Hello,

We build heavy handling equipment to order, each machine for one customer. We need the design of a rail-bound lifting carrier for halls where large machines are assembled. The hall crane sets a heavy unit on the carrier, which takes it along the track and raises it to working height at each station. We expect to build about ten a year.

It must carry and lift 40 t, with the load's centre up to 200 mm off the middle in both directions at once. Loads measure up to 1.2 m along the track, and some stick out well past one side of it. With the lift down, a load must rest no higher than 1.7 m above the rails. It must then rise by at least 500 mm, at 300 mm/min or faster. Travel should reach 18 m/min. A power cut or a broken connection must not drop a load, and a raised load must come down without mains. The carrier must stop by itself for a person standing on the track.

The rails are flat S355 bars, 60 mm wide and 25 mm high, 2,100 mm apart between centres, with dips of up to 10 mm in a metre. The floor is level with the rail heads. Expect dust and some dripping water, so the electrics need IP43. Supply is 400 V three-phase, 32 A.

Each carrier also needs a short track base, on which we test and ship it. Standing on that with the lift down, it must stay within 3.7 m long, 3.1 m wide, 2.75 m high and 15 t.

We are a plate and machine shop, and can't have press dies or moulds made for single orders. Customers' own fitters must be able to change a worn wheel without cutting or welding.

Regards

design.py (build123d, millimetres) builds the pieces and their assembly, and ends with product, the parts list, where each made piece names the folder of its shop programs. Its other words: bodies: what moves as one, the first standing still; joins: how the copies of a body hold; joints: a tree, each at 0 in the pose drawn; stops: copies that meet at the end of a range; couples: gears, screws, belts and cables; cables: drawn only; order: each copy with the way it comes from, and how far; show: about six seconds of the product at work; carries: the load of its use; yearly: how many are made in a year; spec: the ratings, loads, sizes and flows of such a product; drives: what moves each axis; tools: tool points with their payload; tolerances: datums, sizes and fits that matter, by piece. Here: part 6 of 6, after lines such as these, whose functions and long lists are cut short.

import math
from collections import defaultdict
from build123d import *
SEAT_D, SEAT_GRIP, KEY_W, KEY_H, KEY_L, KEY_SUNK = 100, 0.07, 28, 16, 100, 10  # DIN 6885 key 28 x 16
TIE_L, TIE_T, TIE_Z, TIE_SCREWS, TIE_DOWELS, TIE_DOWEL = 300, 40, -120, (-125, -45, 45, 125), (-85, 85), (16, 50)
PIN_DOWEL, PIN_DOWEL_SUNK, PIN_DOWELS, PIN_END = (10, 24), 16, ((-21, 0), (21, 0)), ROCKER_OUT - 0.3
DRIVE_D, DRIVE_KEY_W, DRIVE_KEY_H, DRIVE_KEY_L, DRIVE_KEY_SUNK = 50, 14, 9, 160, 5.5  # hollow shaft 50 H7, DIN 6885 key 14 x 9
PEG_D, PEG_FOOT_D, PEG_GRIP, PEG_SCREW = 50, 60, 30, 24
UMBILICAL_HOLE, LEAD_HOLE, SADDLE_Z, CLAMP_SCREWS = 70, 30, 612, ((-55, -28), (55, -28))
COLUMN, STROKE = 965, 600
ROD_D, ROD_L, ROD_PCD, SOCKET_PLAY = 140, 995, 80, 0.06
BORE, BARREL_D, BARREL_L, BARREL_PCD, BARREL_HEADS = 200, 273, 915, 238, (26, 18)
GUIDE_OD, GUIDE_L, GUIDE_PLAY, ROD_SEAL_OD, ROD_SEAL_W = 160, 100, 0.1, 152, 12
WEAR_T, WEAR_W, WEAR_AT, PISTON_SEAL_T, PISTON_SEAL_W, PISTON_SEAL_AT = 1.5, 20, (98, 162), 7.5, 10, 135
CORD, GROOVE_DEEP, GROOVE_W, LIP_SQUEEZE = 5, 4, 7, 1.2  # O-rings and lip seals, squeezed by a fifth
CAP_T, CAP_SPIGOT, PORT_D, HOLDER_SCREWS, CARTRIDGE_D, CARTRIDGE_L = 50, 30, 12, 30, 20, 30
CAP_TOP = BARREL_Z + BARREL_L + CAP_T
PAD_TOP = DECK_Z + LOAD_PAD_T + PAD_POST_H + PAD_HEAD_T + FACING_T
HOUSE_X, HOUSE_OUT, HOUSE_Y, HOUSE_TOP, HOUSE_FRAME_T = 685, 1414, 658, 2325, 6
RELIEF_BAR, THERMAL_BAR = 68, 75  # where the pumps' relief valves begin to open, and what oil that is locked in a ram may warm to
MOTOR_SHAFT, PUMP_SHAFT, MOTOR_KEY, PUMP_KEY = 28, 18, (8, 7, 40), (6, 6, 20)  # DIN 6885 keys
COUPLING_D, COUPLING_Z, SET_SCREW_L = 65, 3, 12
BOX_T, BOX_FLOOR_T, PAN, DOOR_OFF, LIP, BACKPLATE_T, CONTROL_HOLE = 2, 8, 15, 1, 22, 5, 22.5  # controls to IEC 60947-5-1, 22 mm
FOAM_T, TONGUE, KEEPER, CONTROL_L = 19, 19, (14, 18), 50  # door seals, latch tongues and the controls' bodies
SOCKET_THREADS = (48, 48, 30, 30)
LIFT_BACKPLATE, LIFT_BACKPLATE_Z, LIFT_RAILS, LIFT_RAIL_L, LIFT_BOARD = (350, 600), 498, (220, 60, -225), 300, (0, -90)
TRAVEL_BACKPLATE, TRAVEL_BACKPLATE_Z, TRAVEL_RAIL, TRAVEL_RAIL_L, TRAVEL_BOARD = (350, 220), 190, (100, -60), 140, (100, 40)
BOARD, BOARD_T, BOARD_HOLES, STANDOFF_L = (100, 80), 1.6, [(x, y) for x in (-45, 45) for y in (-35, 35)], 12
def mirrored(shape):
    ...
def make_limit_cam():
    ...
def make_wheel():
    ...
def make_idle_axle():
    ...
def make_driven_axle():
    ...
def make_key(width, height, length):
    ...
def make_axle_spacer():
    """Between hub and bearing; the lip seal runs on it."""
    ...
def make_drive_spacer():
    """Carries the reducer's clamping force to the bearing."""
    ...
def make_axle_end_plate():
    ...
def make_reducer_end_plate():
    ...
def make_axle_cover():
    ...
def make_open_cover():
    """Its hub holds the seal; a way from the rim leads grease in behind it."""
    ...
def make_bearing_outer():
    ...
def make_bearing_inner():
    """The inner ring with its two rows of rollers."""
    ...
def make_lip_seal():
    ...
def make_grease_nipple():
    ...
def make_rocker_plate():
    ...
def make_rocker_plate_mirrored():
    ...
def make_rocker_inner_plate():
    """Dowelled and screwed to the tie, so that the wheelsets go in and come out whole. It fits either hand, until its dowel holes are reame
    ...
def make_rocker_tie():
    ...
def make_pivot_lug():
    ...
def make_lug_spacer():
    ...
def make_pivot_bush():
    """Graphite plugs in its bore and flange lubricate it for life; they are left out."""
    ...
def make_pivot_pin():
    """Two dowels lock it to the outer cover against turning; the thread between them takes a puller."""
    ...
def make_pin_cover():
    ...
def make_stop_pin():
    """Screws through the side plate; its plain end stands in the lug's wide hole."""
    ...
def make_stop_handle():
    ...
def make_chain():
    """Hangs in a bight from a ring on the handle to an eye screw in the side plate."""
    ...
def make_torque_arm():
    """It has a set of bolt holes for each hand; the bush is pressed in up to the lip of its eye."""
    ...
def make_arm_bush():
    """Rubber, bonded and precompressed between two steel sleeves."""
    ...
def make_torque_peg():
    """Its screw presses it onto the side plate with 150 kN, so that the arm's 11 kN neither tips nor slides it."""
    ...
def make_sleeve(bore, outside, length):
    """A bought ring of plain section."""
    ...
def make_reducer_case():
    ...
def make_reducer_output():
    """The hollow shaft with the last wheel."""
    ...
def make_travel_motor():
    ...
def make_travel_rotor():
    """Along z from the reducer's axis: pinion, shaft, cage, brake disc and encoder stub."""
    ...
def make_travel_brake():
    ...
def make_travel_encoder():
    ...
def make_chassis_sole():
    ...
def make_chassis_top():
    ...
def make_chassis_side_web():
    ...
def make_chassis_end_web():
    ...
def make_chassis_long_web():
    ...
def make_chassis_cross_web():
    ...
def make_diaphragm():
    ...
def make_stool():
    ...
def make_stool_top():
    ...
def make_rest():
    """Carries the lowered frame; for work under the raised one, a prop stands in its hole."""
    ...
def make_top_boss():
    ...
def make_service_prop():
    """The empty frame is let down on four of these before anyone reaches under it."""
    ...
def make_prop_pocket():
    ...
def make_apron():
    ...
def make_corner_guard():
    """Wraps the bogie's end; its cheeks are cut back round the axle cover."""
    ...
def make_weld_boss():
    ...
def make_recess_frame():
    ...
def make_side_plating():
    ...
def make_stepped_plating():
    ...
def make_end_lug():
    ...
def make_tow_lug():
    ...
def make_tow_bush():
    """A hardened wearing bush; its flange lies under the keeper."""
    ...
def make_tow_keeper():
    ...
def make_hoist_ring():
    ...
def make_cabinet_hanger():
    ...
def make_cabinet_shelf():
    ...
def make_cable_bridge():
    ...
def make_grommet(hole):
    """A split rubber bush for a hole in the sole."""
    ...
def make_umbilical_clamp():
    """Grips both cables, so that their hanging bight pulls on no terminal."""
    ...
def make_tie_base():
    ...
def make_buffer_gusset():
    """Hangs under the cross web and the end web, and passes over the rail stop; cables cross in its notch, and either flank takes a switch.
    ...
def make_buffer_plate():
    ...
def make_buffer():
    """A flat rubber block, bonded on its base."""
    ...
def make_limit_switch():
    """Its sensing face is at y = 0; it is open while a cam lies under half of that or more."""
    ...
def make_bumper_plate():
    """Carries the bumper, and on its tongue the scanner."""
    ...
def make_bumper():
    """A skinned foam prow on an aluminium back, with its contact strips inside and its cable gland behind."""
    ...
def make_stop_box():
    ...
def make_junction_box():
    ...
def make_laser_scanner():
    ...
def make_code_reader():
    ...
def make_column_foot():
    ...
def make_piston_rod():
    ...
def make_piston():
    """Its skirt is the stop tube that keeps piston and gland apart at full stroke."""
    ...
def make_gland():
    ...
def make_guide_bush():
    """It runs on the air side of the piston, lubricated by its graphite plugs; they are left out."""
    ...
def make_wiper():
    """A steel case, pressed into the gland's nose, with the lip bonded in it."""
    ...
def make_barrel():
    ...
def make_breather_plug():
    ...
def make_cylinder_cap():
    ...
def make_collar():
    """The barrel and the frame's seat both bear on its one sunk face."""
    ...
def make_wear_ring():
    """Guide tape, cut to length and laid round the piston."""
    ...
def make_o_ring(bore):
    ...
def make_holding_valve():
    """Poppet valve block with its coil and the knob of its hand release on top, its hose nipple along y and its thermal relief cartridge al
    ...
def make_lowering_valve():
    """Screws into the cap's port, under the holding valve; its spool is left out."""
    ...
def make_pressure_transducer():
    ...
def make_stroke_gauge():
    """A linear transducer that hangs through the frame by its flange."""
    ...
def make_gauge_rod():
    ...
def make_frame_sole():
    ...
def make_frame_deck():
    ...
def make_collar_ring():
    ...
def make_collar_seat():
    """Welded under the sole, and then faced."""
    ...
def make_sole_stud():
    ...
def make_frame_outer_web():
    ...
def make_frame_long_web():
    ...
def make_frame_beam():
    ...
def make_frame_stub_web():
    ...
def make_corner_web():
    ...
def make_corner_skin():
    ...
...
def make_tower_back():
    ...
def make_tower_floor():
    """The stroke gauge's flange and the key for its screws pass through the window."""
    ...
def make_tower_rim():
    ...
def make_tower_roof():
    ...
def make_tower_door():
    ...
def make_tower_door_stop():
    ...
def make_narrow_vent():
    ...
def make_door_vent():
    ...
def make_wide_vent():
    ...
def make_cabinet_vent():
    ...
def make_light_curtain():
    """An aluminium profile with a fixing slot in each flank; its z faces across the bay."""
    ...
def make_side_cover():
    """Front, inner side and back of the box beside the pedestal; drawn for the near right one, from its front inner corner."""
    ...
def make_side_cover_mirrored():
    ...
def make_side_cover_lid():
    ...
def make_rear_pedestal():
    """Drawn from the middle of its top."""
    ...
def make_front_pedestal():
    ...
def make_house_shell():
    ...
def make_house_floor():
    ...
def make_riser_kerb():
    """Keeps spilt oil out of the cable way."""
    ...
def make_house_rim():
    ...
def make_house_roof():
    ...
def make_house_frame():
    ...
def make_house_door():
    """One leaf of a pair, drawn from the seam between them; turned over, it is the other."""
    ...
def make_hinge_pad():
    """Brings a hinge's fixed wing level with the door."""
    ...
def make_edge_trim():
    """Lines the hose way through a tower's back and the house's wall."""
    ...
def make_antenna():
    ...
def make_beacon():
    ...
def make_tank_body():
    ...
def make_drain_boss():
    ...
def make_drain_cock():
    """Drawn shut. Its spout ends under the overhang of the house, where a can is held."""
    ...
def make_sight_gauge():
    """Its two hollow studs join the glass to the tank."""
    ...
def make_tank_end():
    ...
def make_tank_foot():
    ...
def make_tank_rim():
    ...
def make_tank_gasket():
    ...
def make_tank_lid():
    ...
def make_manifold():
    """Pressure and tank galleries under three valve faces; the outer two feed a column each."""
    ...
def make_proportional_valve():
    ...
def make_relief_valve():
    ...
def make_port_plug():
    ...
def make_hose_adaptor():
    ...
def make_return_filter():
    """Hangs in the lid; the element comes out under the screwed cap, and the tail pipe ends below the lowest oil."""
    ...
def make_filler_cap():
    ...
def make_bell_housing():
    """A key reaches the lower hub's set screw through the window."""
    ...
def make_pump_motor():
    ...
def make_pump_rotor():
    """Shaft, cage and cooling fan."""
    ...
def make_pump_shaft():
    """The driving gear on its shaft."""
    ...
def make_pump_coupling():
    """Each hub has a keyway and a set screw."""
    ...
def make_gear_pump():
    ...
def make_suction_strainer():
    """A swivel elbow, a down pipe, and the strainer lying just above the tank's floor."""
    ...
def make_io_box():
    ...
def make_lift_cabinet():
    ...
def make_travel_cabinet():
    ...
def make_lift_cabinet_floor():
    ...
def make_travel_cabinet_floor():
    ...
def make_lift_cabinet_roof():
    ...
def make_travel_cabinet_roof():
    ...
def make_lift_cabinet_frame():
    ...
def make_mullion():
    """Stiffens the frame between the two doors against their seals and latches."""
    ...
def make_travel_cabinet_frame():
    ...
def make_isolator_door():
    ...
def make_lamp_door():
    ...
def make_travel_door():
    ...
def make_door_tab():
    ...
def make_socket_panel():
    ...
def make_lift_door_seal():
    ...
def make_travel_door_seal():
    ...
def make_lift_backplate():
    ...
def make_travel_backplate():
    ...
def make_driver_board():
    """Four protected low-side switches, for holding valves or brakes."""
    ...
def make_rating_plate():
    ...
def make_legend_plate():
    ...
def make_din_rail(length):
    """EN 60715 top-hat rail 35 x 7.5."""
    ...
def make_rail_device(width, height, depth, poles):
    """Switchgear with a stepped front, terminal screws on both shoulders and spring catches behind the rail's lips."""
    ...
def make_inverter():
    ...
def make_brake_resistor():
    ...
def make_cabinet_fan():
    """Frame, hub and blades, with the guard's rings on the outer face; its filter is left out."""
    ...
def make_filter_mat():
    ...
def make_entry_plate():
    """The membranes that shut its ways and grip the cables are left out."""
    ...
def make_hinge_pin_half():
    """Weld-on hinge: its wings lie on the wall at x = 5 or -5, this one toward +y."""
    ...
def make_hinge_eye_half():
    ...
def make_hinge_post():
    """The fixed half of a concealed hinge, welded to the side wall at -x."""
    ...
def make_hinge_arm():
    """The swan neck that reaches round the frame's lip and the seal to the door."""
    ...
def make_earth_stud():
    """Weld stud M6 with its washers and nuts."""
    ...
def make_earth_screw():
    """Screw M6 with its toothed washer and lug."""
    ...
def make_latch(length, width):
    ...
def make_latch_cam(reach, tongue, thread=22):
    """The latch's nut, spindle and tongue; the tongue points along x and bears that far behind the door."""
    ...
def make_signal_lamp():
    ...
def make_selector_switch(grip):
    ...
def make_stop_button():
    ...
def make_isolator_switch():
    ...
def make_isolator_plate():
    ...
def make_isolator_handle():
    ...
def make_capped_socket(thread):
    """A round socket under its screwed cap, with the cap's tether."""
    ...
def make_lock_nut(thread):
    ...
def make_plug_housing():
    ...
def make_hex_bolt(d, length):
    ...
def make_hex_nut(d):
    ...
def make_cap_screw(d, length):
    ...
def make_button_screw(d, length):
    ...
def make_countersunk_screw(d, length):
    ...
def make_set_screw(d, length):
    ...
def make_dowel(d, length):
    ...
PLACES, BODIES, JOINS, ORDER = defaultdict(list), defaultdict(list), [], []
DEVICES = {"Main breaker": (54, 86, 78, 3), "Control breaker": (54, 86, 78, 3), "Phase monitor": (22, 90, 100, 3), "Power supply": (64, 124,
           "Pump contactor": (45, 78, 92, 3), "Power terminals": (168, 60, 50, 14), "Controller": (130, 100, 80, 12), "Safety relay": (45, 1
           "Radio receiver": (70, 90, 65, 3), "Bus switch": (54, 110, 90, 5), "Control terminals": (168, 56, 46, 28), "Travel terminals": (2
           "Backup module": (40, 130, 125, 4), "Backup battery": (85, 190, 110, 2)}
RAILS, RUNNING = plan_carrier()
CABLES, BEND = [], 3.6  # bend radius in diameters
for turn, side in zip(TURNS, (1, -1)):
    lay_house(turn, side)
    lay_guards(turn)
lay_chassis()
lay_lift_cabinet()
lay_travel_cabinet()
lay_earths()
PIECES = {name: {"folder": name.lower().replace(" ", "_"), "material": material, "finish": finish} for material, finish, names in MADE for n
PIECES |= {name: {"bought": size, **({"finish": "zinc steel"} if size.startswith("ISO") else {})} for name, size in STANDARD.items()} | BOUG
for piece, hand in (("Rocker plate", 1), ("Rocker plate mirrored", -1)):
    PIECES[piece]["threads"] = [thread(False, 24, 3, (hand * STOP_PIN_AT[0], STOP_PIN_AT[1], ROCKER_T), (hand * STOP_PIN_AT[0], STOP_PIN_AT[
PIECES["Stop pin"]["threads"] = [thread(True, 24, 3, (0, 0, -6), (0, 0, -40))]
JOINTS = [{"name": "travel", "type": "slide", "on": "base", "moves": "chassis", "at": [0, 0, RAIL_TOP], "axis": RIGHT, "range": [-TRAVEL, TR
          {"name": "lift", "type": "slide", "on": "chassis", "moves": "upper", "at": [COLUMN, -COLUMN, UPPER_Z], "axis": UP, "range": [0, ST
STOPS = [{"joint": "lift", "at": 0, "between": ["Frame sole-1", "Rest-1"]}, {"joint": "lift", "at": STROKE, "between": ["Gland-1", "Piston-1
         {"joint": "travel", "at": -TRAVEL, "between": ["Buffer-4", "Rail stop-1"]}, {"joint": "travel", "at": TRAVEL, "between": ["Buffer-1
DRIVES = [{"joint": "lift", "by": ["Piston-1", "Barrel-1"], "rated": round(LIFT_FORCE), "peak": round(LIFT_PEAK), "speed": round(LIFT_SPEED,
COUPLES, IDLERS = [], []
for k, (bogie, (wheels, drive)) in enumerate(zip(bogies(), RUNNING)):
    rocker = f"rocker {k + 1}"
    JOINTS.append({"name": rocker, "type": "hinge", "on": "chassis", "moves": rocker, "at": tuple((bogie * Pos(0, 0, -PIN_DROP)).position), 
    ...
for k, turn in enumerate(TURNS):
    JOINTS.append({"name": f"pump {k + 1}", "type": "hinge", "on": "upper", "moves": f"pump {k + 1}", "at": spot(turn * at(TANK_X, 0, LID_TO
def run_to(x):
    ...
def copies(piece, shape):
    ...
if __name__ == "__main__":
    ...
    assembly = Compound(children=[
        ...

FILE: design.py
        *copies("Limit cam", make_limit_cam()),  # Limit cam
        *copies("Cam screw", make_countersunk_screw(12, 100)),  # Cam screw
        *copies("Chassis sole", make_chassis_sole()),  # Chassis sole
        *copies("Stool", make_stool()),  # Stool
        *copies("Stool top", make_stool_top()),  # Stool top
        *copies("Chassis long web", make_chassis_long_web()),  # Chassis long web
        *copies("Chassis side web", make_chassis_side_web()),  # Chassis side web
        *copies("Diaphragm", make_diaphragm()),  # Diaphragm
        *copies("Chassis cross web", make_chassis_cross_web()),  # Chassis cross web
        *copies("Chassis end web", make_chassis_end_web()),  # Chassis end web
        *copies("Chassis top", make_chassis_top()),  # Chassis top
        *copies("Rest", make_rest()),  # Rest
        *copies("Top boss", make_top_boss()),  # Top boss
        *copies("Weld boss", make_weld_boss()),  # Weld boss
        *copies("Recess frame", make_recess_frame()),  # Recess frame
        *copies("End lug", make_end_lug()),  # End lug
        *copies("Hoist ring", make_hoist_ring()),  # Hoist ring
        *copies("Prop pocket", make_prop_pocket()),  # Prop pocket
        *copies("Bumper plate", make_bumper_plate()),  # Bumper plate
        *copies("Buffer gusset", make_buffer_gusset()),  # Buffer gusset
        *copies("Buffer plate", make_buffer_plate()),  # Buffer plate
        *copies("Tow lug", make_tow_lug()),  # Tow lug
        *copies("Pivot lug", make_pivot_lug()),  # Pivot lug
        *copies("Lug spacer", make_lug_spacer()),  # Lug spacer
        *copies("Apron", make_apron()),  # Apron
        *copies("Cabinet hanger", make_cabinet_hanger()),  # Cabinet hanger
        *copies("Cabinet shelf", make_cabinet_shelf()),  # Cabinet shelf
        *copies("Cable bridge", make_cable_bridge()),  # Cable bridge
        *copies("Column foot", make_column_foot()),  # Column foot
        *copies("Foot screw", make_cap_screw(20, 60)),  # Foot screw
        *copies("Pivot bush", make_pivot_bush()),  # Pivot bush
        *copies("Frame sole", make_frame_sole()),  # Frame sole
        *copies("Sole stud", make_sole_stud()),  # Sole stud
        *copies("Collar ring", make_collar_ring()),  # Collar ring
        *copies("Collar seat", make_collar_seat()),  # Collar seat
        *copies("Frame long web", make_frame_long_web()),  # Frame long web
        *copies("Frame beam", make_frame_beam()),  # Frame beam
        *copies("Frame stub web", make_frame_stub_web()),  # Frame stub web
        *copies("Frame outer web", make_frame_outer_web()),  # Frame outer web
        *copies("Corner web", make_corner_web()),  # Corner web
        *copies("Frame deck", make_frame_deck()),  # Frame deck
        *copies("Pedestal cleat", make_pedestal_cleat()),  # Pedestal cleat
        *copies("Cover cleat", make_cover_cleat()),  # Cover cleat
        *copies("Cover post", make_cover_post()),  # Cover post
        *copies("Corner skin", make_corner_skin()),  # Corner skin
        *copies("Piston rod", make_piston_rod()),  # Piston rod
        *copies("Rod O-ring", make_o_ring(131)),  # Rod O-ring
        *copies("Piston", make_piston()),  # Piston
        *copies("Piston screw", make_cap_screw(16, 80)),  # Piston screw
        *copies("Piston seal", make_sleeve(BORE - 2 * PISTON_SEAL_T, BORE + 2 * LIP_SQUEEZE, PISTON_SEAL_W)),  # Piston seal
        *copies("Wear ring", make_wear_ring()),  # Wear ring
        *copies("Gland", make_gland()),  # Gland
        *copies("Rod seal", make_sleeve(ROD_D - 2 * LIP_SQUEEZE, ROD_SEAL_OD, ROD_SEAL_W)),  # Rod seal
        *copies("Guide bush", make_guide_bush()),  # Guide bush
        *copies("Wiper", make_wiper()),  # Wiper
        *copies("Gland O-ring", make_o_ring(195)),  # Gland O-ring
        *copies("Barrel", make_barrel()),  # Barrel
        *copies("Breather plug", make_breather_plug()),  # Breather plug
        *copies("Collar", make_collar()),  # Collar
        *copies("Barrel screw", make_cap_screw(16, 90)),  # Barrel screw
        *copies("Cylinder cap", make_cylinder_cap()),  # Cylinder cap
        *copies("Cap O-ring", make_o_ring(191)),  # Cap O-ring
        *copies("Cap screw", make_cap_screw(16, 80)),  # Cap screw
        *copies("Lowering valve", make_lowering_valve()),  # Lowering valve
        *copies("Holding valve", make_holding_valve()),  # Holding valve
        *copies("Holding valve screw", make_cap_screw(8, 80)),  # Holding valve screw
        *copies("Pressure transducer", make_pressure_transducer()),  # Pressure transducer
        *copies("Collar washer", make_sleeve(31, 56, 4)),  # Collar washer
        *copies("Collar bolt", make_hex_bolt(30, 150)),  # Collar bolt
        *copies("Rod screw", make_cap_screw(16, 60)),  # Rod screw
        *copies("Stroke gauge", make_stroke_gauge()),  # Stroke gauge
        *copies("Gauge rod", make_gauge_rod()),  # Gauge rod
        *copies("Skin screw", make_button_screw(6, 16)),  # Skin screw
        *copies("Load pad", make_load_pad()),  # Load pad
        *copies("Pad post", make_pad_post()),  # Pad post
        *copies("Pad head", make_pad_head()),  # Pad head
        *copies("Pad screw", make_countersunk_screw(16, 60)),  # Pad screw
        *copies("Pad facing", make_pad_facing()),  # Pad facing
        *copies("Laser scanner", make_laser_scanner()),  # Laser scanner
        *copies("Code reader", make_code_reader()),  # Code reader
        *copies("Earth screw", make_earth_screw()),  # Earth screw
        *copies("Small grommet", make_grommet(LEAD_HOLE)),  # Small grommet
        *copies("Large grommet", make_grommet(UMBILICAL_HOLE)),  # Large grommet
        *copies("Umbilical clamp", make_umbilical_clamp()),  # Umbilical clamp
        *copies("Tow bush", make_tow_bush()),  # Tow bush
        *copies("Tow keeper", make_tow_keeper()),  # Tow keeper
        *copies("Keeper bolt", make_hex_bolt(8, 25)),  # Keeper bolt
        *copies("Tie base", make_tie_base()),  # Tie base
        *copies("Buffer", make_buffer()),  # Buffer
        *copies("Buffer bolt", make_hex_bolt(16, 30)),  # Buffer bolt
        *copies("Service prop", make_service_prop()),  # Service prop
        *copies("Limit switch", make_limit_switch()),  # Limit switch
        *copies("Switch screw", make_cap_screw(5, 50)),  # Switch screw
        *copies("Junction box", make_junction_box()),  # Junction box
        *copies("Bumper bolt", make_hex_bolt(8, 25)),  # Bumper bolt
        *copies("Stop box", make_stop_box()),  # Stop box
        *copies("Rocker plate", make_rocker_plate()),  # Rocker plate
        *copies("Rocker tie", make_rocker_tie()),  # Rocker tie
        *copies("Rocker plate mirrored", make_rocker_plate_mirrored()),  # Rocker plate mirrored
        *copies("Rocker inner plate", make_rocker_inner_plate()),  # Rocker inner plate
        *copies("Tie dowel", make_dowel(*TIE_DOWEL)),  # Tie dowel
        *copies("Tie screw", make_cap_screw(20, 100)),  # Tie screw
        *copies("Wheel", make_wheel()),  # Wheel
        *copies("Idle axle", make_idle_axle()),  # Idle axle
        *copies("Wheel key", make_key(KEY_W, KEY_H, KEY_L)),  # Wheel key
        *copies("Lip seal", make_lip_seal()),  # Lip seal
        *copies("Axle spacer", make_axle_spacer()),  # Axle spacer
        *copies("Bearing outer ring", make_bearing_outer()),  # Bearing outer ring
        *copies("Bearing inner ring", make_bearing_inner()),  # Bearing inner ring
        *copies("Axle end plate", make_axle_end_plate()),  # Axle end plate
        *copies("Axle screw", make_countersunk_screw(12, 30)),  # Axle screw
        *copies("Axle cover", make_axle_cover()),  # Axle cover
        *copies("Grease nipple", make_grease_nipple()),  # Grease nipple
        *copies("Cover bolt", make_hex_bolt(12, 35)),  # Cover bolt
        *copies("Driven axle", make_driven_axle()),  # Driven axle
        *copies("Drive spacer", make_drive_spacer()),  # Drive spacer
        *copies("Open cover", make_open_cover()),  # Open cover
        *copies("Drive key", make_key(DRIVE_KEY_W, DRIVE_KEY_H, DRIVE_KEY_L)),  # Drive key
        *copies("Pin cover", make_pin_cover()),  # Pin cover
        *copies("Torque peg", make_torque_peg()),  # Torque peg
        *copies("Peg screw", make_cap_screw(PEG_SCREW, 60)),  # Peg screw
        *copies("Travel motor", make_travel_motor()),  # Travel motor
        *copies("Reducer output", make_reducer_output()),  # Reducer output
        *copies("Travel rotor", make_travel_rotor()),  # Travel rotor
        *copies("Travel brake", make_travel_brake()),  # Travel brake
        *copies("Travel encoder", make_travel_encoder()),  # Travel encoder
        *copies("Reducer case", make_reducer_case()),  # Reducer case
        *copies("Torque arm", make_torque_arm()),  # Torque arm
        *copies("Arm bolt", make_hex_bolt(12, 80)),  # Arm bolt
        *copies("Arm bush", make_arm_bush()),  # Arm bush
        *copies("Reducer end plate", make_reducer_end_plate()),  # Reducer end plate
        *copies("Reducer bolt", make_hex_bolt(16, 40)),  # Reducer bolt
        *copies("Pivot pin", make_pivot_pin()),  # Pivot pin
        *copies("Pin dowel", make_dowel(*PIN_DOWEL)),  # Pin dowel
        *copies("Stop pin", make_stop_pin()),  # Stop pin
        *copies("Stop handle", make_stop_handle()),  # Stop handle
        *copies("Chain", make_chain()),  # Chain
        *copies("Corner guard", make_corner_guard()),  # Corner guard
        *copies("Guard bolt", make_hex_bolt(10, 16)),  # Guard bolt
        *copies("Chain mirrored", mirrored(make_chain())),  # Chain mirrored
        *copies("Travel cabinet", make_travel_cabinet()),  # Travel cabinet
        *copies("Travel cabinet floor", make_travel_cabinet_floor()),  # Travel cabinet floor
        *copies("Hinge post", make_hinge_post()),  # Hinge post
        *copies("Earth stud", make_earth_stud()),  # Earth stud
        *copies("Travel cabinet roof", make_travel_cabinet_roof()),  # Travel cabinet roof
        *copies("Travel cabinet frame", make_travel_cabinet_frame()),  # Travel cabinet frame
        *copies("Mullion", make_mullion()),  # Mullion
        *copies("Entry plate", make_entry_plate()),  # Entry plate
        *copies("Brake resistor", make_brake_resistor()),  # Brake resistor
        *copies("Cabinet fan", make_cabinet_fan()),  # Cabinet fan
        *copies("Through screw", make_button_screw(5, 16)),  # Through screw
        *copies("Small screw", make_button_screw(5, 12)),  # Small screw
        *copies("Fan screw", make_cap_screw(5, 45)),  # Fan screw
        *copies("Small nut", make_hex_nut(5)),  # Small nut
        *copies("Filter mat", make_filter_mat()),  # Filter mat
        *copies("Travel backplate", make_travel_backplate()),  # Travel backplate
        *copies("Standoff", make_sleeve(3, 4.2, STANDOFF_L)),  # Standoff
        *copies("Driver board", make_driver_board()),  # Driver board
        *copies("Board screw", make_button_screw(3, 6)),  # Board screw
        *copies("Short DIN rail", make_din_rail(TRAVEL_RAIL_L)),  # Short DIN rail
        *copies("Rail screw", make_button_screw(5, 8)),  # Rail screw
        *copies("Travel terminals", make_rail_device(*DEVICES["Travel terminals"])),  # Travel terminals
        *copies("Bus node", make_rail_device(*DEVICES["Bus node"])),  # Bus node
        *copies("Inverter", make_inverter()),  # Inverter
        *copies("Roof screw", make_button_screw(6, 12)),  # Roof screw
        *copies("Travel door", make_travel_door()),  # Travel door
        *copies("Door tab", make_door_tab()),  # Door tab
        *copies("Hinge arm", make_hinge_arm()),  # Hinge arm
        *copies("Inside catch", make_latch_cam(PAN + DOOR_OFF, TONGUE, None)),  # Inside catch
        *copies("Travel door seal", make_travel_door_seal()),  # Travel door seal
        *copies("Red lamp", make_signal_lamp()),  # Red lamp
        *copies("Ring nut", make_lock_nut(22)),  # Ring nut
        *copies("Green lamp", make_signal_lamp()),  # Green lamp
        *copies("Push button", make_signal_lamp()),  # Push button
        *copies("Selector switch", make_selector_switch(29)),  # Selector switch
        *copies("Mode switch", make_selector_switch(29)),  # Mode switch
        *copies("Lever switch", make_selector_switch(44)),  # Lever switch
        *copies("Small latch", make_latch(82, 26)),  # Small latch
        *copies("Cabinet latch cam", make_latch_cam(PAN + DOOR_OFF, TONGUE)),  # Cabinet latch cam
        *copies("Legend plate", make_legend_plate()),  # Legend plate
        *copies("Plug housing", make_plug_housing()),  # Plug housing
        *copies("Plug screw", make_button_screw(4, 12)),  # Plug screw
        *copies("Plug nut", make_hex_nut(4)),  # Plug nut
        *copies("Shelf bolt", make_hex_bolt(8, 16)),  # Shelf bolt
        *copies("Side skin", make_side_skin()),  # Side skin
        *copies("Side trim", make_side_trim()),  # Side trim
        *copies("Corner trim", make_corner_trim()),  # Corner trim
        *copies("End skin", make_end_skin()),  # End skin
        *copies("Bumper", make_bumper()),  # Bumper
        *copies("Fender", make_fender()),  # Fender
        *copies("Side plating", make_side_plating()),  # Side plating
        *copies("Stepped plating", make_stepped_plating()),  # Stepped plating
        *copies("Side cover", make_side_cover()),  # Side cover
        *copies("Side cover lid", make_side_cover_lid()),  # Side cover lid
        *copies("Side cover mirrored", make_side_cover_mirrored()),  # Side cover mirrored
        *copies("Lift cabinet", make_lift_cabinet()),  # Lift cabinet
        *copies("Cabinet vent", make_cabinet_vent()),  # Cabinet vent
        *copies("Lift cabinet floor", make_lift_cabinet_floor()),  # Lift cabinet floor
        *copies("Lift cabinet roof", make_lift_cabinet_roof()),  # Lift cabinet roof
        *copies("Lift cabinet frame", make_lift_cabinet_frame()),  # Lift cabinet frame
        *copies("Socket panel", make_socket_panel()),  # Socket panel
        *copies("Power socket", make_capped_socket(SOCKET_THREADS[0])),  # Power socket
        *copies("Power socket nut", make_lock_nut(SOCKET_THREADS[0])),  # Power socket nut
        *copies("Control socket", make_capped_socket(SOCKET_THREADS[2])),  # Control socket
        *copies("Control socket nut", make_lock_nut(SOCKET_THREADS[2])),  # Control socket nut
        *copies("Lift backplate", make_lift_backplate()),  # Lift backplate
        *copies("Long DIN rail", make_din_rail(LIFT_RAIL_L)),  # Long DIN rail
        *copies("Main breaker", make_rail_device(*DEVICES["Main breaker"])),  # Main breaker
        *copies("Control breaker", make_rail_device(*DEVICES["Control breaker"])),  # Control breaker
        *copies("Phase monitor", make_rail_device(*DEVICES["Phase monitor"])),  # Phase monitor
        *copies("Power supply", make_rail_device(*DEVICES["Power supply"])),  # Power supply
        *copies("Motor protector", make_rail_device(*DEVICES["Motor protector"])),  # Motor protector
        *copies("Pump contactor", make_rail_device(*DEVICES["Pump contactor"])),  # Pump contactor
        *copies("Power terminals", make_rail_device(*DEVICES["Power terminals"])),  # Power terminals
        *copies("Controller", make_rail_device(*DEVICES["Controller"])),  # Controller
        *copies("Safety relay", make_rail_device(*DEVICES["Safety relay"])),  # Safety relay
        *copies("Bus switch", make_rail_device(*DEVICES["Bus switch"])),  # Bus switch
        *copies("Radio receiver", make_rail_device(*DEVICES["Radio receiver"])),  # Radio receiver
        *copies("Backup module", make_rail_device(*DEVICES["Backup module"])),  # Backup module
        *copies("Backup battery", make_rail_device(*DEVICES["Backup battery"])),  # Backup battery
        *copies("Control terminals", make_rail_device(*DEVICES["Control terminals"])),  # Control terminals
        *copies("Isolator door", make_isolator_door()),  # Isolator door
        *copies("Lift door seal", make_lift_door_seal()),  # Lift door seal
        *copies("Isolator plate", make_isolator_plate()),  # Isolator plate
        *copies("Isolator handle", make_isolator_handle()),  # Isolator handle
        *copies("Isolator switch", make_isolator_switch()),  # Isolator switch
        *copies("Lamp door", make_lamp_door()),  # Lamp door
        *copies("White lamp", make_signal_lamp()),  # White lamp
        *copies("Rating plate", make_rating_plate()),  # Rating plate
        *copies("Cabinet latch", make_latch(120, 30)),  # Cabinet latch
        *copies("Front pedestal", make_front_pedestal()),  # Front pedestal
        *copies("Cabinet bolt", make_hex_bolt(8, 16)),  # Cabinet bolt
        *copies("Rear pedestal", make_rear_pedestal()),  # Rear pedestal
        *copies("Tower shell", make_tower_shell()),  # Tower shell
        *copies("Tower door stop", make_tower_door_stop()),  # Tower door stop
        *copies("Narrow vent", make_narrow_vent()),  # Narrow vent
        *copies("Tower door", make_tower_door()),  # Tower door

        *copies("Door vent", make_door_vent()),  # Door vent
        *copies("Hinge pin half", make_hinge_pin_half()),  # Hinge pin half
        *copies("Hinge eye half", make_hinge_eye_half()),  # Hinge eye half
        *copies("Tower floor", make_tower_floor()),  # Tower floor
        *copies("Floor post", make_floor_post()),  # Floor post
        *copies("Tower rim", make_tower_rim()),  # Tower rim
        *copies("Tower back", make_tower_back()),  # Tower back
        *copies("Tower latch", make_latch(140, 30)),  # Tower latch
        *copies("Tower latch cam", make_latch_cam(BOX_T, 38)),  # Tower latch cam
        *copies("Light curtain", make_light_curtain()),  # Light curtain
        *copies("Floor bolt", make_hex_bolt(10, 100)),  # Floor bolt
        *copies("Tower roof", make_tower_roof()),  # Tower roof
        *copies("Tower shell mirrored", make_tower_shell_mirrored()),  # Tower shell mirrored
        *copies("House shell", make_house_shell()),  # House shell
        *copies("Wide vent", make_wide_vent()),  # Wide vent
        *copies("House floor", make_house_floor()),  # House floor
        *copies("Riser kerb", make_riser_kerb()),  # Riser kerb
        *copies("House rim", make_house_rim()),  # House rim
        *copies("House frame", make_house_frame()),  # House frame
        *copies("Edge trim", make_edge_trim()),  # Edge trim
        *copies("Tank body", make_tank_body()),  # Tank body
        *copies("Tank end", make_tank_end()),  # Tank end
        *copies("Tank rim", make_tank_rim()),  # Tank rim
        *copies("Tank foot", make_tank_foot()),  # Tank foot
        *copies("Drain boss", make_drain_boss()),  # Drain boss
        *copies("Drain cock", make_drain_cock()),  # Drain cock
        *copies("Port plug", make_port_plug()),  # Port plug
        *copies("Sight gauge", make_sight_gauge()),  # Sight gauge
        *copies("Gauge nut", make_hex_nut(12)),  # Gauge nut
        *copies("Tank gasket", make_tank_gasket()),  # Tank gasket
        *copies("Tank lid", make_tank_lid()),  # Tank lid
        *copies("Manifold", make_manifold()),  # Manifold
        *copies("Hose adaptor", make_hose_adaptor()),  # Hose adaptor
        *copies("Check valve", make_hose_adaptor()),  # Check valve
        *copies("Proportional valve", make_proportional_valve()),  # Proportional valve
        *copies("Relief valve", make_relief_valve()),  # Relief valve
        *copies("Valve screw", make_cap_screw(5, 50)),  # Valve screw
        *copies("Lid screw", make_cap_screw(8, 25)),  # Lid screw
        *copies("Return filter", make_return_filter()),  # Return filter
        *copies("Filter screw", make_cap_screw(8, 20)),  # Filter screw
        *copies("Pump rotor", make_pump_rotor()),  # Pump rotor
        *copies("Pump motor", make_pump_motor()),  # Pump motor
        *copies("Pump coupling", make_pump_coupling()),  # Pump coupling
        *copies("Motor key", make_key(*MOTOR_KEY)),  # Motor key
        *copies("Pump key", make_key(*PUMP_KEY)),  # Pump key
        *copies("Set screw", make_set_screw(8, SET_SCREW_L)),  # Set screw
        *copies("Bell housing", make_bell_housing()),  # Bell housing
        *copies("Motor screw", make_cap_screw(12, 45)),  # Motor screw
        *copies("Gear pump", make_gear_pump()),  # Gear pump
        *copies("Pump shaft", make_pump_shaft()),  # Pump shaft
        *copies("Pump screw", make_cap_screw(8, 30)),  # Pump screw
        *copies("Suction strainer", make_suction_strainer()),  # Suction strainer
        *copies("Filler cap", make_filler_cap()),  # Filler cap
        *copies("IO box", make_io_box()),  # IO box
        *copies("Tank bolt", make_hex_bolt(10, 20)),  # Tank bolt
        *copies("House door", make_house_door()),  # House door
        *copies("Hinge pad", make_hinge_pad()),  # Hinge pad
        *copies("House latch cam", make_latch_cam(HOUSE_FRAME_T, 38)),  # House latch cam
        *copies("Stop button", make_stop_button()),  # Stop button
        *copies("House roof", make_house_roof()),  # House roof
        *copies("Beacon", make_beacon()),  # Beacon
        *copies("Antenna", make_antenna()),  # Antenna
    ])

PAYLOAD_KG = 40000
product = {
    "name": "Four-column lifting carrier, 40 t",
    "yearly": 10,
    "pieces": PIECES,
    "bodies": BODIES,
    "joins": JOINS,
    "joints": JOINTS,
    "stops": STOPS,
    "couples": COUPLES,
    "drives": DRIVES,
    "tools": [{"on": "Frame deck-1", "at": [0, 0, PAD_TOP], "payload_kg": PAYLOAD_KG}],
    "carries": [{"on": [f"Pad facing-{k + 1}" for k in range(4)], "newtons": PAYLOAD_KG * 9.81}],
    "tolerances": {"together": [["Rocker tie", "Rocker inner plate"]]},
    "cables": CABLES,
    "order": ORDER,
    "show": [{"move": run_to(-170), "seconds": 1}, {"move": {"lift": STROKE, "pump 1": 1800, "pump 2": 1800}, "seconds": 2}, {"move": run_to(170), "seconds": 1.5},
             {"move": {"lift": 0}, "seconds": 1.5}, {"move": run_to(0), "seconds": 1}],
    "spec": {"grams": 13_000_000,  # estimated: 12 t of carrier and 1 t of track base
             "volts": 400, "watts": 7600, "ip": 43, "loads": [{"in": "Barrel-1", "bar": THERMAL_BAR}],
             "flows": [{"of": "oil", "bar": THERMAL_BAR, "in": [COLUMN, 70 - COLUMN, CAP_TOP + 40], "out": [COLUMN, -COLUMN, CAP_TOP - CAP_T - CAP_SPIGOT - 20], "bore": 8}]},
}
